**Who needs it**
- Public health laboratories and hospital pharmacies fill buffers, saline and other water-based solutions by hand. Their health authority buys by tender, and the cheapest compliant bid wins.
- They need a benchtop liquid filler that fills seven bottles at once.

**Performance**
- Dose 5 to 100 mL, started by button or foot pedal.
- 50 mL into all seven bottles within 8 s.
- Every bottle within 2% of the set dose, after adjustment.
- No drips between doses.
- Batch vessel of at least 1.5 litres, with the level visible.
- Duty: 2,000 bottles of 50 mL a day.

**Fit**
- Bottles in stock: 44 mm across, 90 mm high, standing on the bench.
- Machine within 350 mm wide, 500 mm deep and 600 mm high, with everything that sticks out; leads and loose hoses not counted.
- At most 20 kg empty, for two people to lift.
- 230 V through an IEC 60320 C14 inlet.
- Vessel outlet: 2 inch ferrule to ISO 2852 (flange 64 mm, tube 50.8 mm), so that gaskets and strainers in stock fit.

**Safety and care**
- Used indoors, splashed and wiped down daily.
- A leak inside must stay away from the electrics and run out where it is seen.
- An emergency stop that works without software. No access to moving parts while they are driven.
- Parts that wear in contact with the liquid are changed one lane at a time, by the user, without tools.
- Electrical safety to IEC 61010-1.

**Commercial**
- 400 machines a year.
- Factory cost at most €1,400.
- Common wear parts in standard sizes, available for ten years.

The designer's answer:

**Seven equal doses from one drive**

The hard requirement is seven doses within 2% of each other at a price that wins a tender. The cheapest idea is gravity with seven timed valves. With the vessel on top, its outlet is about 223 mm above the nozzle tips and its brim 434 mm. Flow follows the square root of the head, so the dose would fall by more than a quarter as the vessel empties. Seven piston pumps would hold the dose, but they bring seven cylinders and their valves to buy and clean.

I choose a peristaltic pump, in which the liquid touches only the tube. Seven separately driven heads would need seven motors and drivers. Instead, one rotor squeezes all seven tubes side by side, and the cost limit settles that. The price is that tube bores differ and one speed cannot correct them, so each lane needs its own trim.

The tube is 4.8 mm bore with a 1.6 mm wall. Three rollers run on a 25 mm radius inside a track of 35.45 mm. The track wraps 130°, more than the 120° between rollers, so one roller always closes each tube. A turn moves about 3 mL a lane: 18 mm² times a path of some 200 mm, less what the rollers displace. At 200 rpm that is 10 mL/s, or 50 mL in 5 s.

For trim, each tube hangs by a small acetal sleeve with six grooves, 3.5 mm apart, in a slotted comb. One groove stretches about 180 mm of tube by 1.9% and thins its bore area by as much. Five steps give 9.5%, and half a step leaves about 1%.

**Squeezing without bending**

I allow 50 N a tube, so 350 N on a roller. A solid PET roller of 16 mm would bend about 0.8 mm in the middle, a third of the gap, and the middle lanes would leak. A steel axle of 9.86 mm inside a PET sleeve bends about 0.08 mm. The unloaded gap is 2.45 mm against 3.2 mm for two walls. I expect play and bending to open it to about 2.65 mm, still to be measured. The daily duty means about a million rotor turns a year and four times as many for the rollers, so rotor and rollers run in sealed ball bearings, 6001 and 696.

The rotor needs an estimated 3.4 N·m. The stepper gives 2.8 N·m at low speed, so direct drive would stall. Through an HTD 5M belt, 16 to 48 teeth, its 1.8 N·m at 600 rpm becomes 5.1 N·m at 95% efficiency, which is 1.5 times the need. The shaft power is 71 W, and a 200 W, 48 V supply covers it.

A closed track would mean threading tubes past the rollers. Mine is a bed that swings down on a 10 mm pin in acetal bushes. A latch lifts its lip and passes 3° beyond dead centre, so the tubes' push keeps it shut. Two 10 mm aluminium end plates, 136 mm apart, locate rotor, hinge and latch.

**Where the bottles stand**

At 49 mm pitch, seven 44 mm bottles make a row 338 mm long. Across the front it would fill the permitted width. Along the right wall it uses the depth, and the front stays free for a control face leaning 25°. The cabinet is 215 mm wide and 430 mm deep. The tips are fixed 103 mm above the bench, 13 mm over the bottles, so there is no lift to pay for.

Each nozzle is two stainless halves that clamp a 16 mm aluminium shelf between them. Inside, a 0.68 N spring lifts an O-ring of 7 mm mean diameter against a seat, so the valve opens at about 18 kPa. A brim-full vessel puts only 3.6 kPa on it. Below the valve, a 3.2 mm mouth holds the remaining liquid.

The clear vessel is 138 mm across and holds about 2.2 litres to the brim. It sits in the ISO 2852 ferrule over a strainer gasket and a feed cock.

**A burst tube beside a mains supply**

Tubes burst, so the pump stands in a welded stainless well with sponge seals against the cabinet. Its floor falls 2.5° to a 13 mm drain through the left wall. Below the sill it holds about 0.6 litres, less than the vessel, so the drain hose must lead to a pail. Motor, driver and supply are outside the well.

The emergency stop, the front Stop button and a reed switch that senses the pump cover are in series. They drop the relay that feeds the driver and also gate the step pulses, both without the controller. The feed cock's lever hangs across the pump cover while open, so the feed must be shut before the cover opens. Inlet, supply, base, rear cover and cabinet are bonded to earth. Leads to the covers have slack, so the covers can be laid aside still connected.

**Making 400 a year**

Cabinet and well are 304 sheet, laser cut, bent and welded. So are the hood on the rear cover and the baffle on the base. Screws under the hood could not be reached, so the fan hangs on pressed-in studs. A moulded cabinet would need large tools for few parts. Pump frame and bracket are milled 6061, and nozzle bodies, spouts and valve cores are turned 316. Moulds are kept for the vessel and its lid, the trim sleeves and the silicone hose sleeves. The vessel gets one because a bonded one would have a seam in the liquid. Belt, bearings, O-rings, cock and all electrics but the control board are catalogue goods.

The pump is built as a unit and slid into the well, whose front jamb is screwed on afterwards. Well, supply, driver and relay go on the base, and the drive on pillars in front of the well. The cabinet comes down 5 mm to the left, clear of the sponge, and is pushed home. Bracket, nozzles, tubes and vessel follow.

To change a tube, the user shuts the cock, opens cover and bed, draws out the trim sleeve, undoes a knurled nut at the outlet and lifts out the tube on its carrier. A second hand nut frees it from the carrier.

**Check against the brief**

- Dose range and 2%: to be tested. A 5 mL dose is under two turns, so roller pulses matter most there. A flag on the shaft gives the controller the angle to correct from.
- Start: met by button; the rear has a socket for a pedal, which is not included.
- 50 mL within 8 s: met by calculation, 5 s.
- No drips: to be tested.
- Vessel: met, 2.2 litres to the brim against 1.5, clear.
- Daily duty: to be tested; tube life is the unknown.
- Bottles: met, with 5 mm between neighbours and 13 mm overhead.
- Size: met, about 294 × 455 × 540 mm over emergency stop, shelf, rear hood and lid, against 350 × 500 × 600 mm. The open pump cover swings beyond that on the left.
- Mass: about 15 kg estimated, to be weighed.
- Inlet and ferrule: met, a 230 V C14 inlet, and a 64 mm flange on a 50.8 mm tube.
- Leak: layout met; seals to be tested, and the drain's flow with the feed hose slipped off. There is no leak sensor.
- Stop and access: met in the circuit for the pump; the belt is behind a screwed cover, which has no switch. The emergency stop is on the left side, away from the bottles; the Stop button is in front. The model still has Start and the Setup mushroom in red, and Stop and Mode in green: Start must become green, Stop red, and Setup and Mode neither.
- Tube change without tools: missed. After trimming, scissors cut the tube's tail to suit its groove, and the lane must be weighed again. The outer tubes, which are not squeezed, have spring clips opened by finger, since ear clamps would need pliers. Neighbouring clips leave only 7 mm for a finger, so the elbow is first pulled down out of its notch and the clip opened in the hand. The feed hose, which serves all lanes, keeps two ear clamps and needs pliers; clips opened by hand must replace them. The strainer gasket lies under a clamp ring with three socket screws, which need a key; hand screws must replace those. The spout unscrews by its collar to reach the valve's O-ring, but changing that with bare fingers is still to be tried. Before release, one uncut tail must serve all six grooves: its path to the outlet has to take up to 17.5 mm of slack without kinking, to be worked out and tried. The model lacks that path.
- Splashing and wiping: to be tested. The air slots in base and rear cover are the weak spots, with mains behind them. A hood open only at the bottom shields the rear slots, and its sloping roof leads off what drips from the eave. A baffle 13 mm high covers the slots in the base; it is open to front and rear, and closed toward the driver. Hood and baffle leave the air about 1,650 and 1,450 mm², more than the 1,230 mm² of the fan's slots, but the cooling still has to be measured.
- IEC 61010-1: to be tested.
- Wear parts: bearings, belt and O-rings are standard sizes; ten-year supply is still to be agreed. The pump tube is a standard size but cut to length with a bonded stop. The buyer must be asked whether that will do; if not, the stop has to become a separate clip on plain tube.
- Cost: not costed; parts and labour at 400 a year must be added up against €1,400 before release. The single drive, bent sheet and few moulds serve it.

design.py (build123d, millimetres) builds the pieces and their assembly, and ends with product, the parts list, where each made piece names the folder of its shop programs. Its other words: bodies: what moves as one, the first standing still; joins: how the copies of a body hold; joints: a tree, each at 0 in the pose drawn; stops: copies that meet at the end of a range; couples: gears, screws, belts and cables; springs: their two ends; cables: drawn only; order: each copy with the way it comes from, and how far; show: about six seconds of the product at work; carries: the load of its use; yearly: how many are made in a year; spec: the ratings, loads, sizes and flows of such a product; drives: what moves each axis; tools: tool points with their payload. Part 1 of 4:

FILE: design.py
"""Benchtop seven-nozzle liquid filler: a hopper feeds one three-roller peristaltic pump, which doses through seven tubes at once."""

from functools import cache
from math import asin, atan2, cos, degrees, hypot, radians, sin, sqrt, tan

from build123d import *


X, Y, Z = Vector(1, 0, 0), Vector(0, 1, 0), Vector(0, 0, 1)
ON = (Align.CENTER, Align.CENTER, Align.MIN)
UNDER = (Align.CENTER, Align.CENTER, Align.MAX)

# ---------------------------------------------------------------- fasteners
PITCH = {3: 0.5, 4: 0.7, 5: 0.8, 6: 1.0}
CLEAR = {3: 3.4, 4: 4.5, 5: 5.5, 6: 6.6}
CAP_HEAD = {3: (5.5, 2.5), 4: (7, 3), 5: (8.5, 4), 6: (10, 5)}  # ISO 4762: head, key
BUTTON_HEAD = {3: (5.7, 1.65, 2), 4: (7.6, 2.2, 2.5), 5: (9.5, 2.75, 3)}  # ISO 7380: head, height, key
COUNTERBORE = {4: (8, 4.4), 5: (10, 5.4)}  # diameter, depth
CLINCH = {3: (4.2, 6.3, 1.5), 4: (5.4, 7.9, 2), 6: (8.7, 11, 4)}  # shank, body, height
LEAD_IN = 0.5
PIN_FIT = 0.02  # holes for pressed pins are reamed so much under size

# ---------------------------------------------------------------- cabinet
WIDTH, DEPTH = 215, 430
BOTTOM_Z, KNEE_Z, TOP_Z = 15, 140, 295
LEAN = 25  # of the control face, from upright
SHEET, BEND_R = 1.2, 1.5
SIDE_X = WIDTH / 2
BROW_Y = (TOP_Z - KNEE_Z) * tan(radians(LEAN))
BACK_Y = DEPTH - SHEET
EAVE_W, EAVE_L, EAVE_SLOPE = 190, 14, 45  # leads a spill on the top clear of the rear cover
FLANGE = 18  # the walls turn in at the bottom and at the rear
RELIEF = 1
EDGE_BREAK = 0.3  # on the cut edges of cabinet and covers that a hand meets
FLANGE_X = SIDE_X - 10
BASE_SCREWS = [(side * FLANGE_X, y) for side in (-1, 1) for y in (60, 140, 400)]
REAR_SCREWS = [(side * FLANGE_X, z) for side in (-1, 1) for z in (45, 155, 265)]
BASE_T, BASE_W, BASE_GAP, LIP_W, LIP_H = 1.5, 210, 1.5, 160, 15
FOOT_D, FOOT_TIP_D, FOOT_H = 28, 25, BOTTOM_Z - BASE_T
FOOT_SEAT_Z = 8
FEET = [(side * 81, DEPTH / 2 + end * 183) for side in (-1, 1) for end in (-1, 1)]
VENT_W, VENT_PITCH = 4, 8
BASE_VENT, BASE_VENT_L, BASE_VENTS = (-30, 95), 70, 7  # air comes in under the motor
VENT_BAFFLE = (64, 100, 13)  # width, length, height; the motor plate passes 2 above it when the drive goes in
HOOD_W, HOOD_OUT, HOOD_Z, HOOD_FALL = 72, 25, (187, 268), 30  # over the fan's slots; the roof falls by so many degrees
STIFFENER_T, TOP_STIFFENER, TOP_STIFFENER_AT = 3, (156, 36), (-24, 4)  # from the neck; it lies inside the well's seal
SIDE_STIFFENER_T, SIDE_STIFFENER = 5, (16, 96)
# The opening in the left wall to belt, driver and board; its upper front edge follows the control face
SERVICE_Y, SERVICE_Z, SERVICE_KNEE_Z, SERVICE_LAP = (33, 146), (45, 255), 135, 14

# ---------------------------------------------------------------- control face: x across, y up the slope from the knee, z outward
FACE = Plane((0, 0, KNEE_Z), x_dir=X, z_dir=(0, -cos(radians(LEAN)), sin(radians(LEAN))))
OVERLAY, OVERLAY_AT, OVERLAY_T = (176, 142), 85.5, 0.5
DISPLAY_AT = 105.5
BEZEL, BEZEL_T, BEZEL_R, BEZEL_EDGE = (135, 77), 3, 3, 0.8
DISPLAY_FRAME, DISPLAY_FRAME_R, DISPLAY_WINDOW, DISPLAY_WINDOW_R = (127, 70), 1.5, (119, 63), 0.5
DISPLAY_CUT, DISPLAY_CUT_R = (127.6, 70.6), 1.6
PANE_T, TAPE_T = 2, 1.5  # a clear pane, flush with the bezel, is bonded to the shell all round by a frame of black foam tape
DISPLAY_SUNK, BACKLIGHT_T, GLASS_T = 0.6, 1.4, 1.1
SCREEN, SCREEN_DROP = (112, 46), 4.5
DISPLAY_PCB, PCB_T, STANDOFF_L = (152, 72), 1.6, 8
DISPLAY_HOLES = [(x, y) for x in (-72, 72) for y in (-30, 30)]
DISPLAY_PLUG = (-63, 0)
BOARD, BOARD_R, BOARD_POST = (110, 66), 3, 8
BOARD_HOLES, BOARD_HOLE_D = [(x, y) for x in (-50, 50) for y in (-28, 28)], 3.2
BOARD_DEPTH = STANDOFF_L + PCB_T + BOARD_POST
# JST sockets on the board, seen from behind: middle of the pins, turn, family and ways
# 48 V takes VH and XH, 5 V takes PH, and only leads that may be swapped without harm have the same plug.
# The emergency stop brings 48 V into the stop loop, and has the only five-way XH.
SOCKETS = {"supply": (-37, 27, 0, "VH", 2), "relay": (-24, 27, 0, "XH", 3), "fan": (-8, 27, 0, "XH", 4), "pedal": (8, 27, 0, "PH", 2),
           "stop": (22, 27, 0, "XH", 5), "cover": (36, 27, 0, "XH", 2),
           "driver": (-35, -27, 0, "PH", 4), "setup": (-20, -27, 0, "PH", 2), "mode": (-9, -27, 0, "PH", 2), "halt": (9, -27, 0, "XH", 2),
           "start": (20, -27, 0, "PH", 2), "home": (-49, -12, 90, "PH", 3), "display": (49, 0, 90, "PH", 5)}
SOCKET_PITCH, SOCKET_H = {"VH": 3.96, "XH": 2.5, "PH": 2}, 7
BUTTON_AT, BUTTON_PITCH, BUTTON_THREAD, BUTTON_STROKE = 35.5, 40, 19, 1.5
BUTTONS = [((k - 1.5) * BUTTON_PITCH, BUTTON_AT) for k in range(4)]
RIM_D, RIM_H, CAP_D = 22, 5.5, 17.5
SETUP_BASE_D, SETUP_BASE_H, SETUP_HEAD_D, SETUP_HEAD_H = 25, 3.5, 21, 11.5
SWITCH_L, TAB_L, TAB_PITCH = 26, 6, 8
PANEL_PLAY = 0.3

# ---------------------------------------------------------------- hopper and its joint, heights above the bench
NECK_Y = 199
NECK_D, NECK_BORE = 55, 42
RING_D, RING_Z, RING_TOP_Z, RING_BORE = 82, 316, 326.5, 57
RING_PCD, RING_TURN = 71, -38
NECK_FLANGE_D, NECK_TOP_Z, SEAT_Z = 78.8, 321.3, 319.5  # the flange lies inside the ring's skirt
NECK_SPIGOT_D, NECK_SPIGOT_L, THROAT_D = 16.66, 14, 10  # G3/8, ISO 228
PIPE_PITCH, SPIGOT_RELIEF, NECK_THREAD_L = 1.337, (14.8, 3), 9
NECK_SCREWS = [(x, y) for x in (-21, 21) for y in (-6, 6)]
# 2 inch ISO 2852 ferrule: tube 50.8, flange 64 x 2.85, back at 20 degrees, bore 47.5 at the face, groove for the gasket's bead on 56.5
FERRULE_D, FERRULE_FLANGE_D, FERRULE_EDGE, FERRULE_TAPER = 50.8, 64, 2.85, 20
FACE_BORE, FLARE_H, BEAD_CIRCLE, BEAD_W, BEAD_DEPTH = 47.5, 4, 56.5, 3, 1.6
GASKET_T, GASKET_SQUEEZE, JOINT_PLAY = 1.7, 0.3, 0.2
FERRULE_Z, FERRULE_TOP_Z = SEAT_Z + GASKET_T - GASKET_SQUEEZE, 347.5
HOPPER_SEAL, HOPPER_SEAL_Z, HOPPER_GROOVE = (41, 2.5), 330, (45.5, 3.3)  # the O-ring is squeezed 20%
WING_Z, WING_TURN, WING_L = 337.5, -104, 8
WING_GROOVE, WING_PLAY = (39.2, 5), 0.3  # a nut on the wing screw stops its tip in this groove of the hopper, clear of the plastic
POST_D, POST_H, POST_THREAD_L, POST_PIN_Z, POST_PIN_L = 10, 26, 17, 22, 12
HOPPER_D, HOPPER_WALL, HOPPER_DRAFT = 138, 3, 0.6  # the draft is the mould's
CONE_Z, SHOULDER_Z, BRIM_Z = 348, 395, 537
SPIGOT_D, SPIGOT_Z = 41.8, 326
SHOULDER_R = HOPPER_D / 2 - (BRIM_Z - SHOULDER_Z) * tan(radians(HOPPER_DRAFT))
CONE_SLOPE = (SHOULDER_R - FERRULE_D / 2) / (SHOULDER_Z - CONE_Z)
LID_T, LID_LIP_H, LID_LIP_T, LID_PLAY = 3, 4, 2, 0.8
LID_VENT_D = 3
LEVEL_Z = 478

# ---------------------------------------------------------------- nozzle bracket and nozzles
LANES = 7
BRACKET_Y, BRACKET_L = 240, 334
PLATE_Z, PLATE_H, PLATE_T, PLATE_R = 172, 96, 8, 5
PLATE_SCREWS = [(x, y) for x in (-158, 158) for y in (-40.5, 40.5)]
SHELF_Z, SHELF_T, SHELF_W, SHELF_R = 204, 16, 44, 1.5
SHELF_SCREWS = [(k - 1.5) * 98 for k in range(4)]  # from behind, in line with every other nozzle
SHELF_HOLE_D, SHELF_THREAD_L = 16.2, 12
NOZZLE_X, NOZZLE_PITCH = 139.5, 49
NOZZLE_OFFSETS = [(k - (LANES - 1) / 2) * NOZZLE_PITCH for k in range(LANES)]
# The nozzle body's heights count from the top of the shelf, the spout's from its underside.
BODY_D, BODY_H, BODY_FLATS, BODY_FLATS_Z, BODY_FLANGE_D, BODY_FLANGE_H = 16, 21, 14, 5, 19.5, 2.5
NOZZLE_THREAD, NOZZLE_LEAD, NOZZLE_THREAD_L, THREAD_RELIEF = 16, 1, 7, (14.4, 2)  # M16 x 1
BARB_D, BARB_NECK_D, BARB_L, BARB_TIP_L, NOZZLE_BORE = 7.4, 6.7, 14, 5, 4.5
NOSE_D, NOSE_END, NOSE_SEAL_AT = 12.9, 17, 13.5
NOSE_GROOVE = (10.6, 2)  # for an O-ring 10 x 1.5
SPOUT_HEAD_D, SPOUT_HEAD_L, SPOUT_FLANGE_D, SPOUT_FLANGE_H = 19, 32, 24, 2
SPOUT_D, SPOUT_L, SPOUT_BORE = 12, 85, 7
TIP_BORE, TIP_L = 3.2, 25  # under the shut valve this mouth holds its column, down to a surface tension of 30 mN/m
SPOUT_THREAD_L, SPOUT_RELIEF_END = 8, 10
CHAMBER_D, SPRING_ROOM_D, SPRING_FLOOR = 13, 11.5, 31
COLLAR_D, COLLAR_H, COLLAR_EDGE, COLLAR_FIT = 28, 22, 1, 0.08
COLLAR_KNURL = (16, 26)  # on the spout's head, under the collar
CORE_D, CORE_FLATS, CORE_T, CORE_STEM = 12.7, 9.8, 3, (6.9, 19)  # the stem runs 10 deep in the spout's bore
STEM_BORE, STEM_PORT_D, STEM_PORT_AT = 4.5, 4, 3.5
CORE_STUB, CORE_GROOVE = (5.8, 1.6), (5.2, 1.2)  # the stub's lip keeps the seal on
CORE_SEAL, VALVE_LIFT = (5, 2), 1.5
CORE_SEAL_GAP = 1.8  # the seal is drawn 0.2 into its seat; the spring presses it in by a few hundredths only
CORE_AT = NOSE_END + CORE_SEAL_GAP
CHAMBER_FLOOR = CORE_AT + CORE_T + VALVE_LIFT
SPRING_D, SPRING_WIRE, SPRING_COILS, SPRING_FREE = 10, 0.5, 5, 14.5  # 0.68 N: the valve opens at 18 kPa
SPRING_FITTED = SPRING_FLOOR - CORE_AT - CORE_T
SLEEVE_D, SLEEVE_CUFF_D, SLEEVE_CUFF_H, SLEEVE_L, SLEEVE_BORE = 12, 15.5, 16, 46, 9.4
ARCH_D, ARCH_BORE = 9.6, 6.4
# Each arch leaves its elbow and its sleeve upright, and hangs between them on four control points, at a radius of 35 or more.
ARCHES = [
    (37, (-100, 206, 437), (4, 343, 333), (-11, 317, 425), (192, 166, 374), 53),
    (21, (-126, 233, 378), (-17, 319, 432), (40, 331, 408), (149, 188, 357), 38),
    (21, (-118, 247, 374), (-28, 326, 406), (41, 323, 411), (124, 223, 372), 43),
    (32, (-103, 278, 354), (-43, 327, 449), (61, 317, 381), (108, 245, 380), 36),
    (36, (-95, 295, 364), (-50, 331, 430), (107, 322, 407), (93, 272, 341), 39),
    (42, (-82, 310, 349), (-48, 335, 442), (124, 338, 407), (75, 307, 329), 50),
    (38, (-89, 321, 374), (-44, 345, 428), (151, 385, 396), (47, 340, 340), 58),
]

# ---------------------------------------------------------------- pump: u to the right and v up from the rotor's axis
ROTOR_X, ROTOR_Z, PUMP_Y = -27, 165, 264
TUBE_D, TUBE_BORE, LANE_PITCH = 8, 4.8, 15
LANE_OFFSETS = [(k - (LANES - 1) / 2) * LANE_PITCH for k in range(LANES)]
ROLLER_D, ROLLER_L, ROLLER_CIRCLE_R, ROLLER_ANGLES = 16, 110, 25, (90, 210, 330)
RIB_D, CHANNEL_W = 19, 13  # ribs on the rollers keep each tube, 11 wide when flat, in its lane
ROLLER_GAP = 2.45  # play and bending open it under load, and stretch thins the tube; it stays at 80 to 90% of two walls in every trim groove
TRACK_R = ROLLER_CIRCLE_R + ROLLER_D / 2 + ROLLER_GAP
INLET_U, OUTLET_U = 34, -38  # both anchors stand outside the rollers' sweep, so that a taut tube draws its trim sleeve into the comb
ROLLERS = [(ROLLER_CIRCLE_R * cos(radians(a)), ROLLER_CIRCLE_R * sin(radians(a))) for a in ROLLER_ANGLES]
MAIN_BEARING, ROLLER_BEARING = (12, 28, 8), (6, 15, 5)  # 6001-2RS and 696-2RS: bore, outside, width
SEAT_PLAY, JOURNAL_FIT = 0.01, 0.005  # seats H7, journals k5: the load turns round the inner rings, and stands still on the outer ones
MAIN_SEAT, ROLLER_SEAT = [(outside + SEAT_PLAY, width) for bore, outside, width in (MAIN_BEARING, ROLLER_BEARING)]
END_FLOAT = 0.1  # behind each outer ring, so that no pair of bearings is jammed endwise
AXLE_D, AXLE_FIT, AXLE_COLLAR_D, AXLE_KNURL_L = 9.8, 0.06, 8, 10
ROTOR_SPAN, ROTOR_PLATE_T, ROTOR_PLATE_R, ROTOR_LIP_D = 112, 10, 10, 12
HUB_D, HUB_FIT, SHAFT_MID_D, PULLEY_PLAY = 14, 0.04, 18, 0.04
HUB_KEY, PULLEY_KEY = (5, 10, 3, 2.3), (4, 20, 2.5, 1.8)  # DIN 6885 A: width, length, depth in the shaft, depth in the hub
FRAME_SPAN, END_T, END_R, END_LIP_D = 136, 10, 8, 24
END_U, END_V = (-62, 60), (-58, 42)
END_NOSE = (-72, 18)  # covers the partition's slot as far as the jamb
END_WINDOW, END_WINDOW_V = (32, 26), -37
SHAFT_FRONT, SHAFT_REAR = 116, 77  # from the middle of the pump
HUB_KEY_AT, PULLEY_KEY_AT = ROTOR_SPAN / 2 + 6, 95
HINGE, ROD_D, ROD_SOCKET_D, ROD_SOCKET = (48, -14), 10, 10.1, 3
BED_R, BED_WRAP, BED_TOP, BED_FILLET = 44, 130, -6, 7
LIP_U, LIP_V, LIP_CHAMFER = -74, -18, 2  # the latch picks the lip up 11 below its place
KNUCKLE, HEEL, HEEL_DROP = 8, 30, 3  # about the hinge; the heel stops the open bed on the cross plate
BED_BORE, BUSH_D, BUSH_L, BUSH_FIT, BUSH_FLANGE_D, BUSH_BORE, BED_FLOAT = 10.5, 12, 10, 0.08, 16, 10.1, 0.2
BED_OVERRUN = 0.5  # the shut bed lies on the latch, and has this room to rise while the latch passes dead centre
STOP_PIN_D, STOP_PIN_L = 10, 26  # one in each end plate, so that the tubes are laid in between them from the left
STOP_PIN = (-46, BED_TOP + BED_OVERRUN + STOP_PIN_D / 2)
CROSS_T, CROSS_V = 10, (-1, 54)
CROSS_U = HINGE[0] + HEEL_DROP - CROSS_T / 2
CROSS_SCREWS, CROSS_DOWEL, CROSS_POCKET, CROSS_POCKET_DEPTH = (7, 33), 20, (43, 94), 8
CROSS_THREAD_L, ROD_THREAD_L, BAR_THREAD_L, COMB_THREAD_L, SHAFT_THREAD_L = 13, 9, 12, 10, 9
DOWEL_D, DOWEL_L, DOWEL_IN_END = 5, 20, 8
LATCH_THROW, LATCH_PAST, BAR_D, BAR_L, BAR_SPIGOT_D, BAR_PLAY = 25, 3, 10, 114, 8, 0.05
LATCH_BAR = (LATCH_THROW * sin(radians(LATCH_PAST)), LATCH_THROW * cos(radians(LATCH_PAST)))
LATCH_HANDLE = (0, 64)
LATCH_PIVOT = (-53, LIP_V - BAR_D / 2 - LATCH_BAR[1])
ARM_T, ARM_HALF, ARM_TAIL = 3, 7, 34
LATCH_STOP_D, LATCH_STOP_AT = 6, 28
LATCH_STOP = (LATCH_PIVOT[0] + LATCH_STOP_AT, LATCH_PIVOT[1] + ARM_HALF + LATCH_STOP_D / 2)
PIVOT_D, PIVOT_FIT, PIVOT_PLAY, PIVOT_COLLAR_D, PIVOT_IN, PIVOT_JOURNAL = 8, 0.03, 0.06, 12, 9, 4
PIVOT_COLLAR_L = (FRAME_SPAN - BAR_L) / 2 - ARM_T - BED_FLOAT
COMB_X, COMB_L, COMB_T, COMB_FLANGE, COMB_SLOT_W = (-8, 11), 155, 1.5, (130, 8), 11.4
# From its inlet end to its stop a tube is 176 long when free. Taut round the rollers it is 178 to 188 long in the first groove of its
# trim sleeve, and 17 longer in the last: each groove takes 1.9% off that lane's dose, and the six span 9.5%.
TUBE_FREE_L, TUBE_STOP = 176, (12, 5)  # the stop is a collar bonded on the tube
TUBE_TAIL_L = 83  # from the stop to the elbow, in the first groove; once trimmed, it is cut a pitch shorter for each further groove, and so keeps its bend
TRIM_X, TRIM_W, TRIM_ROOT_W, TRIM_BORE, TRIM_SLIT, TRIM_DRAFT = (-6, 5), 14, 11.2, 8, 5.5, 0.5
TRIM_GROOVES, TRIM_PITCH, TRIM_GROOVE_W, TRIM_SET = 6, 3.5, 1.85, 3  # set: the groove that sits in the comb, from the top
TRIM_TAB_L, TRIM_TAB_W, TRIM_TAB_T, TRIM_NOSE = 40, 8, 3, 3  # the tab ends 2.5 short of the shut cover
TRIM_L, TRIM_TOP = TRIM_TAB_T + TRIM_GROOVES * TRIM_PITCH, END_V[1] + COMB_T + TRIM_TAB_T + (TRIM_SET - 1) * TRIM_PITCH
# Each tube's inlet end hangs on a carrier, which docks in the manifold and is worked from the cover. Its arm lifts over the barb with 7 N.
CARRIER_V, CARRIER_W, CARRIER_HEAD, CARRIER_R = END_V[1] + COMB_FLANGE[1], 12, (14, 18), 3.5
CARRIER_ARM, CARRIER_BARB, CARRIER_RAMP, CARRIER_PLAY = (63, 4), (2, 1.5), 8, 0.5
CARRIER_CATCH = OUTLET_U + COMB_X[1] + BEND_R + COMB_T + CARRIER_PLAY - INLET_U  # the barb's face, behind the comb's flange
HOOK_AT, HOOK_D, HOOK_MOUTH = 52, 16, 13.5
DOCK_D, DOCK_L, DOCK_PLAY, DOCK_Z, DOCK_PORT_D = 9, 10, 0.1, 12, 6
DOCK_SEAL, DOCK_GROOVE, DOCK_SEAL_AT = (6.5, 1.5), (6.6, 2), 6.5  # the O-ring is squeezed 20%
COMB_SCREW_AT = (FRAME_SPAN + END_T) / 2
MOUNTS = [(-54, 22), (54, 22), (-38, -50), (38, -50)]

# ---------------------------------------------------------------- belt drive
BELT_PITCH, BELT_W, BELT_BACK, BELT_TOOTH, PITCH_LINE = 5, 15, 1.7, 2.1, 0.57  # HTD 5M
ROTOR_TEETH, MOTOR_TEETH, BELT_CENTRES = 48, 16, 81
BELT_Y, PULLEY_W, PULLEY_HUB_L = 173.5, 17, 9
ROTOR_HUB_D, MOTOR_HUB_D, MOTOR_FLANGE_D, SET_SCREW_AT = 30, 20, 30, 12.5
MOTOR_SIDE, MOTOR_L, MOTOR_PILOT_D, MOTOR_HOLES, MOTOR_EAR_T = 60, 100, 38.1, 47.14, 5  # NEMA 23 pilot and holes
MOTOR_SHAFT_D, MOTOR_SHAFT_L, MOTOR_FLAT = 8, 24, 3.5
MOTOR_Y, MOTOR_PLATE_T, MOTOR_PLATE_R = 154, 6, 6
JACK_V, JACK_THREAD_L = -135, 14  # a screw from under the base draws the motor plate down with the belt's 120 N, until the nuts lock it
MOTOR_PLATE = [(-60, 33), (-60, 10), (-31, -112), (-8, JACK_V), (8, JACK_V), (31, -112), (60, 10), (60, 33)]
MOTOR_SEAT_D, MOTOR_WINDOW, MOTOR_WINDOW_V, TENSION_TRAVEL = 38.2, (36, 72), -14, 5
MOTOR_SCREWS = [(u * MOTOR_HOLES / 2, v * MOTOR_HOLES / 2 - BELT_CENTRES) for u in (-1, 1) for v in (-1, 1)]
PILLAR_FLATS, PILLAR_STUD_L = 8, 12
FLAG_T, FLAG_HUB_D, FLAG_R, FLAG_W = 1.2, 14, 31, 5
SENSOR_U, SENSOR_HOLES = 36, (-9.5, 9.5)

# ---------------------------------------------------------------- wet well, manifold and outlets
WELL_Y = (PUMP_Y - FRAME_SPAN / 2 - END_T, PUMP_Y + FRAME_SPAN / 2 + END_T)
WELL_T, WELL_FLANGE, SHAFT_SLOT_W, RIM_T, RIM_W = 1, 20, 14, 1.5, 14
# Flanges round the well's mouth and a rim round its top carry sponge strips, which the cabinet squeezes on their faces: 6 to 4 (33%) and 8 to 5.5 (31%).
# Screws draw the left wall onto standoffs in the flanges, so that no tolerance of the cabinet changes that gap.
WELL_SEAL, SEAL_GAP, ROOF_SEAL, ROOF_GAP = (10, 6), 4, (10, 8), 5.5
SEAL_AT, SEAL_BITE = 3.5, 1  # from the well's inside; the strips are drawn at their free thickness, so far into the cabinet and the rest into their flange
SEAL_FACE_X, RIM_Z = -SIDE_X + SHEET + SEAL_GAP, TOP_Z - SHEET - ROOF_GAP
WELL_X, WELL_TOP_Z, WELL_FLANGE_X = (SEAL_FACE_X + WELL_T, 54), RIM_Z - RIM_T, (-86, 48)
JAMB_W, JAMB_LEG_X, JAMB_SCREWS_Z, JAMB_STANDOFF_D, JAMB_STANDOFFS_Z = 28, -86.5, (225, 275), 7.1, (-120, -60, 0, 60, 120)
# The cabinet comes down so far to the left, clear of the sponge, and is pushed home from this height; its right flange passes the supply.
CABINET_SHIFT, CABINET_RISE, FLANGE_CUT = 5, 8, (6, 225)
WELL_SCREWS = [(x, y) for y in (WELL_Y[0] - 12, WELL_Y[1] + 12) for x in (-72, 38)]
PILLAR_L = WELL_Y[0] - WELL_T - MOTOR_Y - MOTOR_PLATE_T
FLOOR_Z, FLOOR_FALL, SILL_TOP_Z, WELD_GAP = 20, 2.5, 50, 0.1  # the floor falls by so many degrees to the sill
DRAIN_D, DRAIN_BORE, DRAIN_L, DRAIN_COLLAR_D, DRAIN_THREAD, DRAIN_THREAD_L = 16, 13, 20, 23, 18, 7
DRAIN_Z = FLOOR_Z + DRAIN_BORE / 2
STIFFENER_Z = TOP_Z - SHEET - STIFFENER_T
COCK_Z, COCK_SIZE, COCK_BORE, COCK_PLUG_D, COCK_STEM_D, COCK_STEM_L = 267, 22, 8, 18, 6, 128
COCK_NUT, COCK_NUT_TOP_Z, COCK_LEVER = (21, 11), STIFFENER_Z - 0.5, (54, 8, 5)  # 10 to 20 N on the lever, 20 clear of the cover
COCK_NECK_D, COCK_PANEL_NUT, COCK_THREAD_L, COCK_DROP = 12, (16, 3), 16, 21  # M12 x 1; the neck rises so far in its notch
FEED_D, FEED_BORE, FEED_BARB_L, FEED_Y, FEED_THREAD_L = 14, 10, 16, 296, 7
COUPLING_D, NIPPLE_D, NIPPLE_L, NIPPLE_HEX = 20, 12, 14, (17, 5)
FEED_TURN, FEED_BEND_R = 35, 60  # the coupling swivels toward the cock
MANIFOLD_U, MANIFOLD_V, MANIFOLD_W, MANIFOLD_H, MANIFOLD_L = INLET_U + CARRIER_HEAD[0] / 2, CROSS_V[1], 29, 24, 126
MANIFOLD_DOCK_Z, MANIFOLD_SCREWS = CARRIER_V + DOCK_Z - MANIFOLD_V, [(CROSS_U - MANIFOLD_U, y) for y in (-56, 56)]
THUMB_SCREW_L, THUMB_THREAD_L = 35, 12
GALLERY_D, GALLERY_X, GALLERY_Z = 11.8, 19, 11  # its floor is level with the ports', so that it runs empty
PLUG_THREAD, PLUG_L, PLUG_THREAD_L = 13.16, 9, 12  # G1/4, ISO 228
PORT_THREAD, PORT_THREAD_L, PORT_HEX_H, FITTING_BORE, TUBE_BARB_L = 6, 9, 4, 3.5, 8
UNION_THREAD, UNION_THREAD_L, UNION_NUT, UNION_GAP = 10, 7, (12.5, 14), 1  # M10 x 1: a knurled nut squeezes each end of a pump tube onto its barb
CLAMP_W, CLAMP_T, CLAMP_SQUEEZE = 5, 0.6, 0.4
CLAMP_TABS = (7, 10.5)  # on the arches' spring clips: distance apart, reach from the middle
OUTLET_Z, OUTLET_BEND_R, ELBOW_X, ELBOW_RISE, ELBOW_BARB = 277, 24, -124, 4.5, 10
GROMMET_HOLE_D, GROMMET_MOUTH, GROMMET_D, GROMMET_BARB_D, GROMMET_LIP = 11, 10.2, 14.5, 13.4, 2
ELBOW_D, ELBOW_COLLAR = 8, (11, 2)
OUTLET_X = -SIDE_X + SHEET + GROMMET_LIP + UNION_THREAD_L  # where the pump tubes end
DOOR_OPENING_Y, DOOR_OPENING_Z, DOOR_R = (196, 340), (55, 266), 6
DOOR_Y, DOOR_Z = (174, 343), (49, 269)
DOOR_STEP, DOOR_LAP = (209, 256), 3  # cover and opening leave their upper front corner to the cock
DOOR_MID_Z = sum(DOOR_Z) / 2
LOCK_AT, LOCK_THREAD, LOCK_L, LOCK_REACH = (216, 180), 16, 10, 26
HINGE_Y, HINGE_L, HINGE_T, HINGE_LEAF, HINGE_HOLE, HINGE_HOLE_Z = 346, 160, 1.2, 24, 17, (-60, 0, 60)
HINGE_X = -SIDE_X - SHEET - HINGE_T - BUTTON_HEAD[4][1] + SHEET / 2
REED_AT, REED_HOLES = (-91.5, 75), (-10, 10)
MAGNET, MAGNET_AT = (5, 12, 4), (180, REED_AT[1])  # outside the cover, alongside the reed and 14 away: 7 mT, against 2.5 to close it

# ---------------------------------------------------------------- electrics
SUPPLY, SUPPLY_AT, SUPPLY_HOLES = (30, 215, 115), (73, 277.5), [(-2.5, -75), (-2.5, 75)]
DRIVER, DRIVER_AT, DRIVER_HOLES = (75.5, 118, 34), (46, 102), (-56, 56)
RELAY, RELAY_AT, RELAY_HOLES = (50, 33, 32), (-30, 390), (-30, 30)
EARTH_AT, COVER_EARTH_AT, WALL_EARTH_AT = (32, 382), (-20, 120), (395, 60)
INLET_AT, INLET_CUT, INLET_HOLES = (28, 120), (28, 48), (-20, 20)  # IEC 60320 C14 with switch and fuse
FAN_AT, FAN_SIDE, FAN_T, FAN_HOLES = (-25, 225), 60, 15, 50
STOP_AT, STOP_THREAD, STOP_STROKE, STOP_L = (120, 225), 22, 4, 32  # on the left side, by the control face
PEDAL_AT, PEDAL_THREAD = (-62, 170), 12
CLIP_Y, SIGNAL_Z, POWER_Z, REED_CLIP_AT, STOP_CLIP_AT = (205, 325), 250, 160, (-65, 250), (STOP_AT[0], 165)
TERMINAL_PITCH, DRIVER_PLUG_X, DRIVER_PLUG_Y, DRIVER_PLUG_H = 9.5, 24, 24, 10
LUG_T, LUG_L, LUG_BARREL, LUG_TURNS = 0.8, 16, 3.6, (90, 30, 150, 240)
LOCK_WASHER_T, WASHER_T, NUT_H = 0.5, 0.8, 3.2  # M4
MAINS_D, WIRE_D, MOTOR_LEAD_D, CABLE_BEND = 2.5, 1.5, 6, 3.5  # 1 and 0.34 mm2, 4 x 0.75 mm2 shielded; bends in diameters
INLET_TABS = [(-7, 16), (7, 16), (0, -16)]  # L, N, earth
RELAY_TABS = [(18, -9), (6, -9), (-18, 9), (-12, 9)]  # common, contact, coil, coil


# ================================================================ helpers
def at(point, way=Z, across=None):
    """A place whose z points along way."""
    way = Vector(way)
    return Location(Plane(Vector(point), x_dir=across or (Y if abs(way.X) > 0.9 else X), z_dir=way))


def on_face(x, y, out=0, flip=False):
    """A place on the control face; flipped, its z points into the cabinet."""
    return FACE.location * Location((x, y, out), (0, 180 * flip, 0))


def in_pump(u, v, front, side=1):
    """A place so far in front of the pump's middle, its z toward the front; side -1 gives its twin at the rear."""
    return at((ROTOR_X + u, PUMP_Y - side * front, ROTOR_Z + v), -side * Y, side * X)


def on_rear(x, z, inside=False):
    return at((x, BACK_Y, z), -Y, X) if inside else at((x, DEPTH, z), Y, -X)


def on_neck(z, turn=0):
    return Location((0, NECK_Y, z), (0, 0, turn))


def outline(points, plane=Plane.XZ):
    """A closed sketch; on the plane XZ its points are (radius, height), for a revolve."""
    with BuildSketch(plane) as sketch:
        with BuildLine():
            Polyline(*points, close=True)
        make_face()
    return sketch.sketch


def folded(points, plane, thickness=SHEET, radius=BEND_R):
    """The section of a bent sheet along the middle line through points."""
    points = [Vector(p) for p in points]
    normals = [Z.cross(b - a).normalized() for a, b in zip(points, points[1:])]
    mitres = [(a + b) / (1 + a.dot(b)) * thickness / 2 for a, b in zip(normals[:1] + normals, normals + normals[-1:])]
    with BuildSketch(plane) as sketch:
        Polygon(*[p - m for p, m in zip(points, mitres)], *[p + m for p, m in zip(points, mitres)][::-1], align=None)
        for corner, mitre, before, after in zip(points[1:], mitres[1:], normals, normals[1:]):
            inward = mitre if before.cross(after).Z > 0 else -mitre
            fillet(sketch.vertices().sort_by_distance(corner + inward)[0], radius)
            fillet(sketch.vertices().sort_by_distance(corner - inward)[0], radius + thickness)
    return sketch.sketch


def holes(places, d, depth):
    """Flat-bottomed holes that run from each place against its z."""
    with Locations(*places):
        Cylinder(d / 2, depth, align=UNDER, mode=Mode.SUBTRACT)


def drilled(places, d, depth):
    """Blind holes that end in the drill's point."""
    holes(places, d, depth)
    with Locations(*[place * Location((0, 0, -depth), (180, 0, 0)) for place in places]):
        Cone(d / 2, 0, d / 2 * tan(radians(20)), align=ON, mode=Mode.SUBTRACT)


def tapped(places, d, depth):
    """Blind threads, drilled three pitches deeper."""
    drilled(places, d - PITCH[d], depth + 3 * PITCH[d])
    holes(places, d, depth)


def counterbored(places, d, depth):
    holes(places, CLEAR[d], depth)
    holes(places, *COUNTERBORE[d])


def level(points, z):
    return [Location((x, y, z)) for x, y in points]


def hexagon(flats, height, z=0, mode=Mode.ADD):
    with BuildSketch(Plane.XY.offset(z)) as sketch:
        RegularPolygon(flats / 2, 6, major_radius=False)
    extrude(sketch.sketch, height, mode=mode)


def slab(size, radius, height, place=Location(), mode=Mode.ADD):
    """A rectangle with round corners, extruded from place along its z."""
    with BuildSketch(Plane(place)) as sketch:
        RectangleRounded(*size, radius)
    extrude(sketch.sketch, height, mode=mode)


def round_edges(part, d, z):
    return [e for e in part.edges().filter_by(GeomType.CIRCLE) if abs(e.radius - d / 2) < 0.01 and abs(e.arc_center.Z - z) < 0.01]


def broad_faces(part, axis):
    """The two sides of a panel, in their order along the axis."""
    return part.faces().filter_by(axis).sort_by(SortBy.AREA)[-2:].sort_by(axis)


def rims(part, axis):
    """The outline of a flat cover, on both its sides."""
    return [edge for face in broad_faces(part, axis) for edge in face.outer_wire().edges()]


def openings(face):
    """The outlines of a face's cut-outs, without its round holes."""
    return [wire for wire in face.inner_wires() if len(wire.edges()) > 1]


def cone_z(radius):
    """The height at which the hopper's cone has this radius."""
    return CONE_Z + (radius - FERRULE_D / 2) / CONE_SLOPE


def taper_z(radius):
    """The height of the ferrule flange's back at this radius."""
    return FERRULE_Z + FERRULE_EDGE + (FERRULE_FLANGE_D / 2 - radius) * tan(radians(FERRULE_TAPER))


def service_corners(grow):
    """The corners (y, z) of the service opening, or of an outline so much larger all round."""
    (y0, y1), (z0, z1), lean = SERVICE_Y, SERVICE_Z, radians(LEAN)
    brow = y0 + (z1 + grow - SERVICE_KNEE_Z) * tan(lean) - grow / cos(lean)
    return [(y0 - grow, z0 - grow), (y1 + grow, z0 - grow), (y1 + grow, z1 + grow), (brow, z1 + grow), (y0 - grow, SERVICE_KNEE_Z + grow * tan(lean / 2))]


def service_sketch(grow):
    """That outline with round corners, on the left wall's outside."""
    with BuildSketch(Plane.YZ.offset(-SIDE_X)) as sketch:
        Polygon(*service_corners(grow), align=None)
        fillet(sketch.vertices(), DOOR_R)
    return sketch.sketch


def door_sketch(ys, zs, step):
    """The pump's cover, or its opening, on the left wall's outside."""
    (y0, y1), (z0, z1), (step_y, step_z) = ys, zs, step
    with BuildSketch(Plane.YZ.offset(-SIDE_X)) as sketch:
        Polygon((y0, z0), (y1, z0), (y1, z1), (step_y, z1), (step_y, step_z), (y0, step_z), align=None)
        fillet([v for v in sketch.vertices() if v.X == y1 or v.Y == z0], DOOR_R)
    return sketch.sketch


def pulley_r(teeth):
    return teeth * BELT_PITCH / radians(360) - PITCH_LINE


# ================================================================ places that several pieces share
SIDES = (1, -1)
BEND = SHEET + BEND_R
LANE_Y = [PUMP_Y + offset for offset in LANE_OFFSETS]
NOZZLE_Y = [BRACKET_Y + offset for offset in NOZZLE_OFFSETS]
RING_HOLES = [(RING_PCD / 2 * cos(radians(90 * k)), RING_PCD / 2 * sin(radians(90 * k))) for k in range(4)]
BRACKET_SCREWS = [(BRACKET_Y + along, PLATE_Z + up) for along, up in PLATE_SCREWS]
SUPPLY_SCREWS = [(SUPPLY_AT[0] + x, SUPPLY_AT[1] + y) for x, y in SUPPLY_HOLES]
DRIVER_SCREWS = [(DRIVER_AT[0], DRIVER_AT[1] + y) for y in DRIVER_HOLES]
RELAY_SCREWS = [(RELAY_AT[0] + x, RELAY_AT[1]) for x in RELAY_HOLES]
CHASSIS_NUTS = WELL_SCREWS + DRIVER_SCREWS + RELAY_SCREWS
FAN_STUDS = [(FAN_AT[0] + x * FAN_HOLES / 2, FAN_AT[1] + z * FAN_HOLES / 2) for x in SIDES for z in SIDES]
INLET_SCREWS = [(INLET_AT[0] + x, INLET_AT[1]) for x in INLET_HOLES]
REED_SCREWS = [(REED_AT[0], REED_AT[1] + z) for z in REED_HOLES]
JAMB_SCREWS = [(REED_AT[0], z) for z in JAMB_SCREWS_Z]
WALL_LEAF_SCREWS = [(HINGE_Y + HINGE_HOLE, DOOR_MID_Z + z) for z in HINGE_HOLE_Z]
STANDOFFS = [(PUMP_Y - side * (HINGE_Y + HINGE_HOLE - PUMP_Y), DOOR_MID_Z + z) for side in SIDES for z in JAMB_STANDOFFS_Z]
SEAL_SCREWS = [point for point in STANDOFFS if point not in WALL_LEAF_SCREWS]
DOOR_LEAF_SCREWS = [(HINGE_Y - HINGE_HOLE, DOOR_MID_Z + z) for z in HINGE_HOLE_Z]
SERVICE_SCREWS = service_corners(SERVICE_LAP / 2) + [(SERVICE_Y[1] + SERVICE_LAP / 2, sum(SERVICE_Z) / 2)]
LOCK_PLACE, STOP_PLACE = (at((-SIDE_X - SHEET, *point), -X) for point in (LOCK_AT, STOP_AT))
JACK_AT = (ROTOR_X, MOTOR_Y + MOTOR_PLATE_T / 2)
FEED_X = ROTOR_X + MANIFOLD_U + GALLERY_X
FEED_WAY = -Y.rotate(Axis.Z, -FEED_TURN)
FEED_END = Vector(FEED_X, FEED_Y, COCK_Z) + FEED_WAY * COUPLING_D / 2


# ================================================================ cabinet
def make_shell(dressed=True):
    """Front, control face and top in one strip."""
    half = SHEET / 2
    knee, brow = KNEE_Z - half * tan(radians(LEAN / 2)), BROW_Y + half * tan(radians(45 - LEAN / 2))
    eave, slope = Vector(DEPTH + (BEND_R + half) * tan(radians(EAVE_SLOPE / 2)), TOP_Z - half), X.rotate(Axis.Z, -EAVE_SLOPE)
    with BuildPart() as shell:
        extrude(folded([(half, BOTTOM_Z), (half, knee), (brow, TOP_Z - half), (DEPTH, TOP_Z - half)], Plane.YZ), SIDE_X, both=True)
        extrude(folded([eave - 5 * X, eave, eave + EAVE_L * slope], Plane.YZ), EAVE_W / 2, both=True)
        slab([side + 2 * PANEL_PLAY for side in DISPLAY_WINDOW], DISPLAY_WINDOW_R, -SHEET, on_face(0, DISPLAY_AT), Mode.SUBTRACT)
        holes([on_face(x, DISPLAY_AT + y) for x, y in DISPLAY_HOLES], CLINCH[3][0], SHEET)
        holes([on_face(x, y) for x, y in BUTTONS], BUTTON_THREAD + PANEL_PLAY, SHEET)
        holes([on_neck(TOP_Z)], NECK_SPIGOT_D + PANEL_PLAY, SHEET)
        holes([on_neck(TOP_Z) * Pos(x, y) for x, y in NECK_SCREWS], CLEAR[4], SHEET)
        if dressed:
            # Both corner seams, from the top's sides on round the bends; the foot of the front; and the eave's tip.
            seams = shell.edges().filter_by(Axis.Y).group_by(Axis.Z)[-1]
            foot = shell.edges().group_by(Axis.Z)[0].sort_by(Axis.Y)[:1]
            tip = shell.edges().filter_by(Axis.X).sort_by(Axis.Y)[-2:]
            chamfer(seams + foot + tip, EDGE_BREAK)
    return shell.part


def wall(side, bottom_flanges):
    """A side wall that lies under the shell's edge, with flanges at the bottom and at the rear."""
    outer, middle, tip = side * SIDE_X, side * (SIDE_X - SHEET / 2), side * (SIDE_X - FLANGE)
    knee, brow = KNEE_Z - SHEET * tan(radians(LEAN / 2)), BROW_Y + SHEET * tan(radians(45 - LEAN / 2))
    low, back, top = BOTTOM_Z + BEND, BACK_Y - BEND, TOP_Z - SHEET
    with BuildPart() as part:
        with BuildSketch(Plane.YZ.offset(outer)) as side_view:
            Polygon((SHEET, low), (back - RELIEF, low), (back - RELIEF, low + RELIEF), (back, low + RELIEF),
                    (back, top), (brow, top), (SHEET, knee), align=None)
            fillet([v for v in side_view.vertices() if v.X < DEPTH / 2 and v.Y > low + 1], BEND_R)
        extrude(amount=-side * SHEET)
        for start, end in bottom_flanges:
            extrude(folded([(middle, low + 5), (middle, BOTTOM_Z + SHEET / 2), (tip, BOTTOM_Z + SHEET / 2)], Plane.XZ.offset(-start)), end - start, dir=Y)
        extrude(folded([(middle, back - 5), (middle, BACK_Y - SHEET / 2), (tip, BACK_Y - SHEET / 2)], Plane.XY.offset(low + RELIEF)), top - low - RELIEF, dir=Z)
        holes(level([p for p in BASE_SCREWS if p[0] * side > 0], BOTTOM_Z + SHEET), CLINCH[4][0], SHEET)
        holes([at((x, BACK_Y, z), Y) for x, z in REAR_SCREWS if x * side > 0], CLINCH[4][0], SHEET)
    return part.part


def make_right_wall():
    with BuildPart() as part:
        add(wall(1, [(SHEET, BACK_Y - BEND - RELIEF)]))
        slab((2 * FLANGE_CUT[0], FLANGE_CUT[1]), 3, SHEET, Pos(SIDE_X - FLANGE, SUPPLY_AT[1], BOTTOM_Z), Mode.SUBTRACT)
        holes([at((SIDE_X, y, z), X) for y, z in BRACKET_SCREWS], CLEAR[5], SHEET)
    return part.part


def well_edges(left_wall):
    """The left wall's lower edge with the drain's notch, on the outside, where no flange turns in."""
    return [edge for edge in broad_faces(left_wall, Axis.X)[0].outer_wire().edges() if WELL_Y[0] < edge.center().Y < WELL_Y[1] and edge.center().Z < SILL_TOP_Z]


def make_left_wall(dressed=True):
    """Its bottom flange leaves the wet well free; the outlets snap up into notches over the pump's opening, and the cock's neck lies in another"""
    top, clear = DOOR_OPENING_Z[1], JAMB_W + 4
    with BuildPart() as part:
        add(wall(-1, [(SHEET, WELL_Y[0] - clear), (WELL_Y[1] + clear, BACK_Y - BEND - RELIEF)]))
        extrude(door_sketch(DOOR_OPENING_Y, DOOR_OPENING_Z, (DOOR_STEP[0] + DOOR_LAP, DOOR_STEP[1] - DOOR_LAP)), SHEET, dir=X, mode=Mode.SUBTRACT)
        extrude(service_sketch(0), SHEET, dir=X, mode=Mode.SUBTRACT)
        with BuildSketch(Plane.YZ.offset(-SIDE_X)):
            with Locations(*[(y, OUTLET_Z) for y in LANE_Y]):
                Circle(GROMMET_HOLE_D / 2)
                Rectangle(GROMMET_MOUTH, OUTLET_Z - top + DOOR_R, align=(Align.CENTER, Align.MAX))
            with Locations((NECK_Y, COCK_Z - COCK_DROP / 2)):
                SlotCenterToCenter(COCK_DROP, COCK_NECK_D + 2 * PANEL_PLAY, rotation=90)
            with Locations((PUMP_Y, DRAIN_Z - DRAIN_THREAD / 2)):
                SlotCenterToCenter(DRAIN_THREAD, DRAIN_THREAD + 1, rotation=90)
        extrude(amount=SHEET, mode=Mode.SUBTRACT)
        holes([at((-SIDE_X, y, z), -X) for y, z in SERVICE_SCREWS], CLINCH[4][0], SHEET)
        holes([at((-SIDE_X, y, z), -X) for y, z in STANDOFFS], CLEAR[5], SHEET)
        holes([at((-SIDE_X, *WALL_EARTH_AT), -X)], 4, SHEET)
        if dressed:
            chamfer([edge for face in broad_faces(part, Axis.X) for wire in openings(face) for edge in wire.edges()] + well_edges(part), EDGE_BREAK)
    return part.part


def make_top_stiffener():
    with BuildPart() as part:
        slab(TOP_STIFFENER, 5, STIFFENER_T, Pos(*TOP_STIFFENER_AT))
        holes(level([(0, 0)], STIFFENER_T), NECK_SPIGOT_D + PANEL_PLAY, STIFFENER_T)
        holes(level(NECK_SCREWS, STIFFENER_T), CLEAR[4], STIFFENER_T)
    return part.part


def make_side_stiffener():
    with BuildPart() as part:
        slab(SIDE_STIFFENER, 3, SIDE_STIFFENER_T)
        holes(level([(0, up) for along, up in PLATE_SCREWS if along > 0], SIDE_STIFFENER_T), 5, SIDE_STIFFENER_T)
    return part.part

def make_base():
    """Screwed under the walls' flanges; a lip at each end stiffens it. It is cut away under the wet well, so that no drip runs along it."""
    middle, front, rear = BOTTOM_Z - BASE_T / 2, BASE_GAP + BASE_T / 2, DEPTH - BASE_GAP - BASE_T / 2
    with BuildPart() as base:
        extrude(folded([(front, middle + LIP_H), (front, middle), (rear, middle), (rear, middle + LIP_H)], Plane.YZ, BASE_T), LIP_W / 2, both=True)
        slab((BASE_W, DEPTH - 14), 4, BASE_T, Pos(0, DEPTH / 2, FOOT_H))
        holes(level(BASE_SCREWS + SUPPLY_SCREWS, BOTTOM_Z), CLEAR[4], BASE_T)
        holes(level(CHASSIS_NUTS, BOTTOM_Z), CLINCH[4][0], BASE_T)
        holes(level(FEET, BOTTOM_Z), CLINCH[6][0], BASE_T)
        holes(level([EARTH_AT], BOTTOM_Z), 4, BASE_T)
        holes(level([JACK_AT], BOTTOM_Z), CLEAR[3], BASE_T)
        slab((BASE_W, WELL_Y[1] - WELL_Y[0]), DOOR_R, BASE_T, Pos(WELL_FLANGE_X[1] - BASE_W / 2, PUMP_Y, FOOT_H), Mode.SUBTRACT)
        with BuildSketch(Plane.XY.offset(FOOT_H)):
            with Locations(BASE_VENT), GridLocations(VENT_PITCH, 0, BASE_VENTS, 1):
                SlotOverall(BASE_VENT_L, VENT_W, rotation=90)
        extrude(amount=BASE_T, mode=Mode.SUBTRACT)
    return base.part


def vents(cover):
    """The fan's slots, on the rear cover's outside."""
    return [wire for wire in openings(broad_faces(cover, Axis.Y)[-1]) if wire.bounding_box().size.Z < VENT_PITCH]


def make_rear_cover(dressed=True):
    """Carries mains inlet, pedal socket and fan"""
    top = TOP_Z - SHEET - 0.3
    with BuildPart() as cover:
        with BuildSketch(Plane.XZ.offset(-DEPTH)):
            with Locations((0, (BOTTOM_Z + top) / 2)):
                RectangleRounded(WIDTH - 1, top - BOTTOM_Z, 1.5)
            with Locations(INLET_AT):
                RectangleRounded(*INLET_CUT, 1, mode=Mode.SUBTRACT)
            for row in range(-3, 4):
                with Locations((FAN_AT[0], FAN_AT[1] + row * VENT_PITCH)):
                    SlotOverall(round(2 * sqrt(28**2 - (row * VENT_PITCH) ** 2)), VENT_W, mode=Mode.SUBTRACT)
        extrude(amount=SHEET)
        holes([on_rear(*p) for p in REAR_SCREWS], CLEAR[4], SHEET)
        holes([on_rear(*p) for p in FAN_STUDS], 4, SHEET)
        holes([on_rear(*p) for p in INLET_SCREWS], CLINCH[3][0], SHEET)
        holes([on_rear(*PEDAL_AT)], PEDAL_THREAD + PANEL_PLAY, SHEET)
        holes([on_rear(*COVER_EARTH_AT)], 4, SHEET)
        if dressed:
            chamfer(rims(cover, Axis.Y) + [edge for slot in vents(cover) for edge in slot.edges()], EDGE_BREAK)
    return cover.part


def make_fan_hood():
    """Covers the fan's slots and is open only at the bottom; its roof leads off what drips from the eave"""
    fall = radians(HOOD_FALL)
    with BuildPart() as hood:
        for inset, mode in ((0, Mode.ADD), (SHEET, Mode.SUBTRACT)):
            out, top = HOOD_OUT - inset, HOOD_Z[1] - inset / cos(fall)
            brow = top - out * tan(fall)
            with BuildSketch(Plane.YZ.offset(FAN_AT[0])) as side_view:
                Polygon((DEPTH, HOOD_Z[0]), (DEPTH + out, HOOD_Z[0]), (DEPTH + out, brow), (DEPTH, top), align=None)
                fillet(side_view.vertices().sort_by_distance((DEPTH + out, brow, 0))[0], BEND_R + SHEET - inset)
            extrude(amount=HOOD_W / 2 - inset, both=True, mode=mode)
        chamfer([edge for edge in hood.edges().group_by(Axis.Z)[0] if edge.center().Y > DEPTH + 1], EDGE_BREAK)
    return hood.part


def make_vent_baffle():
    """A bridge over the base's slots, open to front and rear; it stops what splashes up from the bench"""
    width, length, height = VENT_BAFFLE
    leg, top = (width - SHEET) / 2, height - SHEET / 2
    with BuildPart() as baffle:
        extrude(folded([(-leg, 0), (-leg, top), (leg, top), (leg, 0)], Plane.XZ), length / 2, both=True)
    return baffle.part


def make_partition():
    """Three walls round the pump, which slides in along a slot for its shaft and hangs between the front and the rear wall"""
    half = WELL_T / 2
    left, right, front, rear = WELL_X[0], WELL_X[1] + half, WELL_Y[0] - half, WELL_Y[1] + half
    low = BOTTOM_Z + WELL_T + BEND_R + RELIEF
    with BuildPart() as part:
        extrude(folded([(left, front), (right, front), (right, rear), (left, rear)], Plane.XY.offset(low), WELL_T), WELL_TOP_Z - low, dir=Z)
        for y, way in ((front, -1), (rear, 1)):
            foot = [(y, low + 5), (y, BOTTOM_Z + half), (y + way * WELL_FLANGE, BOTTOM_Z + half)]
            extrude(folded(foot, Plane.YZ.offset(WELL_FLANGE_X[0]), WELL_T), WELL_FLANGE_X[1] - WELL_FLANGE_X[0], dir=X)
        holes(level(WELL_SCREWS, BOTTOM_Z + WELL_T), CLEAR[4], WELL_T)
        outside = FRAME_SPAN / 2 + END_T + WELL_T
        holes([in_pump(u, v, outside, side) for u, v in MOUNTS for side in SIDES], CLEAR[5], WELL_T)
        with BuildSketch(Plane(in_pump(0, 0, outside))):
            SlotCenterPoint((left - ROTOR_X, 0), (0, 0), SHAFT_SLOT_W)
        extrude(amount=-WELL_T, mode=Mode.SUBTRACT)
        holes([at((x, WELL_Y[0], z), Y) for x, z in REED_SCREWS + JAMB_SCREWS], CLINCH[3][0], WELL_T)
    return part.part


def make_well_floor():
    """Welded in all round, so that the well is one tight basin; its origin is the middle of its top's lower edge"""
    with BuildPart() as floor:
        with BuildSketch() as plan:
            Rectangle(WELL_X[1] - WELL_X[0], WELL_Y[1] - WELL_Y[0] - 2 * WELD_GAP, align=(Align.MIN, Align.CENTER))
            fillet(plan.vertices().group_by(Axis.X)[-1], BEND_R)
        extrude(amount=-WELL_T)
    return floor.part


def make_well_sill():
    """The basin's fourth wall and the seal's rear flange, in one plane; its drain hole is level with the floor"""
    front, rear = WELL_Y[0] - JAMB_W, WELL_Y[1] + JAMB_W
    with BuildPart() as sill:
        with BuildSketch():
            Polygon((front, BOTTOM_Z), (rear, BOTTOM_Z), (rear, WELL_TOP_Z), (WELL_Y[1], WELL_TOP_Z), (WELL_Y[1], SILL_TOP_Z), (front, SILL_TOP_Z), align=None)
        extrude(amount=WELL_T)
        holes(level([(PUMP_Y, DRAIN_Z)], WELL_T), DRAIN_BORE, WELL_T)
        holes(level([(y, z) for y, z in STANDOFFS if y > PUMP_Y or z < SILL_TOP_Z], WELL_T), JAMB_STANDOFF_D, WELL_T)
    return sill.part


def make_well_jamb():
    """The seal's front flange. It is screwed on when the pump is in, and shuts the mouth of the shaft's slot"""
    face, leg, foot = SEAL_FACE_X + WELL_T / 2, WELL_Y[0] - 1.5 * WELL_T, SILL_TOP_Z + WELD_GAP
    with BuildPart() as jamb:
        extrude(folded([(face, WELL_Y[0] - JAMB_W), (face, leg), (JAMB_LEG_X, leg)], Plane.XY.offset(foot), WELL_T), WELL_TOP_Z - WELD_GAP - foot, dir=Z)
        holes([at((SEAL_FACE_X, y, z), -X) for y, z in STANDOFFS if y < PUMP_Y and z > SILL_TOP_Z], JAMB_STANDOFF_D, WELL_T)
        holes([at((x, WELL_Y[0] - WELL_T, z), Y) for x, z in REED_SCREWS + JAMB_SCREWS], CLEAR[3], WELL_T)
    return jamb.part


def round_well(near, far, left):
    """A band along the well's three walls, between two distances from their inside."""
    with BuildSketch() as band:
        for grow, mode in ((far, Mode.ADD), (near, Mode.SUBTRACT)):
            with Locations((left, PUMP_Y)):
                Rectangle(WELL_X[1] + grow - left, WELL_Y[1] - WELL_Y[0] + 2 * grow, align=(Align.MIN, Align.CENTER), mode=mode)
        for grow, corners in zip((near, far), band.vertices().group_by(Axis.X)[1:]):
            fillet([band.vertices().sort_by_distance(corner)[0] for corner in corners], BEND_R + grow)
    return band.sketch


def make_well_rim():
    """The seal's flange round the partition's top"""
    with BuildPart() as rim:
        extrude(round_well(0, RIM_W, SEAL_FACE_X), RIM_T)
    return rim.part


def make_pump_cover(dressed=True):
    """The door over the pump, in the left wall"""
    outside = -SIDE_X - SHEET
    with BuildPart() as cover:
        extrude(door_sketch(DOOR_Y, DOOR_Z, DOOR_STEP), SHEET, dir=-X)
        holes([at((outside, y, z), -X) for y, z in DOOR_LEAF_SCREWS], CLINCH[4][0], SHEET)
        holes([LOCK_PLACE], LOCK_THREAD + PANEL_PLAY, SHEET)
        if dressed:
            chamfer(rims(cover, Axis.X), EDGE_BREAK)
    return cover.part


def make_service_cover(dressed=True):
    """Screwed over the front opening in the left wall, it carries the emergency stop"""
    with BuildPart() as cover:
        extrude(service_sketch(SERVICE_LAP), SHEET, dir=-X)
        holes([at((-SIDE_X, y, z), X) for y, z in SERVICE_SCREWS], CLEAR[4], SHEET)
        holes([STOP_PLACE], STOP_THREAD + PANEL_PLAY, SHEET)
        if dressed:
            chamfer(rims(cover, Axis.X), EDGE_BREAK)
    return cover.part


# ================================================================ control face
def make_overlay():
    with BuildPart() as overlay:
        slab(OVERLAY, 1.5, OVERLAY_T, Pos(0, OVERLAY_AT))
        slab(DISPLAY_CUT, DISPLAY_CUT_R, OVERLAY_T, Pos(0, DISPLAY_AT), Mode.SUBTRACT)
        holes(level(BUTTONS, OVERLAY_T), BUTTON_THREAD + PANEL_PLAY, OVERLAY_T)
    return overlay.part


def make_bezel():
    with BuildPart() as bezel:
        slab(BEZEL, BEZEL_R, BEZEL_T)
        chamfer(bezel.edges().group_by(Axis.Z)[-1], BEZEL_EDGE)
        slab(DISPLAY_CUT, DISPLAY_CUT_R, BEZEL_T, mode=Mode.SUBTRACT)
    return bezel.part


def make_display_window():
    with BuildPart() as pane:
        slab(DISPLAY_FRAME, DISPLAY_FRAME_R, PANE_T)
    return pane.part


def make_control_board():
    with BuildPart() as board:
        slab(BOARD, BOARD_R, PCB_T)
        holes(level(BOARD_HOLES, PCB_T), BOARD_HOLE_D, PCB_T)
    return board.part


# ================================================================ hopper
def make_neck():
    """Stands on the cabinet; its threaded spigot passes the top and takes the feed cock."""
    flange, top, seat = RING_Z - TOP_Z, NECK_TOP_Z - TOP_Z, SEAT_Z - TOP_Z
    recess = (FERRULE_FLANGE_D + JOINT_PLAY) / 2
    with BuildPart() as neck:
        revolve(outline([(THROAT_D / 2, -NECK_SPIGOT_L), (NECK_SPIGOT_D / 2, -NECK_SPIGOT_L), (NECK_SPIGOT_D / 2, 0), (NECK_D / 2, 0), (NECK_D / 2, flange),
                         (NECK_FLANGE_D / 2, flange), (NECK_FLANGE_D / 2, top), (recess, top), (recess, seat), (FACE_BORE / 2, seat),
                         (NECK_BORE / 2, flange), (THROAT_D / 2, 4)]), Axis.Z)
        chamfer(round_edges(neck, NECK_FLANGE_D, top), LEAD_IN)
        chamfer(round_edges(neck, NECK_SPIGOT_D, -NECK_SPIGOT_L), 1)
        groove(SPIGOT_RELIEF, -SHEET - SPIGOT_RELIEF[1] / 2, NECK_SPIGOT_D)
        bead(seat, -1, Mode.SUBTRACT)
        holes([Rot(0, 0, RING_TURN) * place for place in level(RING_HOLES, top)], 4, top - flange)
        tapped([at((x, y, 0), -Z) for x, y in NECK_SCREWS], 4, NECK_THREAD_L)
    return neck.part


def groove(size, z, open_d, flare=0):
    """A groove, (bottom diameter, width), with its middle at z; each flank leans outward by flare."""
    bottom, width = size
    revolve(outline([(bottom / 2, z - width / 2), (open_d / 2, z - width / 2 - flare), (open_d / 2, z + width / 2 + flare), (bottom / 2, z + width / 2)]),
            Axis.Z, mode=Mode.SUBTRACT)


def bead(z, way, mode):
    """The gasket's bead, or its groove, on the face at z; way is 1 if it points up."""
    with BuildSketch(Plane.XZ) as section:
        with Locations((BEAD_CIRCLE / 2, z)):
            SlotOverall(2 * BEAD_DEPTH, BEAD_W, rotation=90)
            Rectangle(BEAD_W, BEAD_DEPTH, align=(Align.CENTER, Align.MIN if way > 0 else Align.MAX), mode=Mode.INTERSECT)
    revolve(section.sketch, Axis.Z, mode=mode)
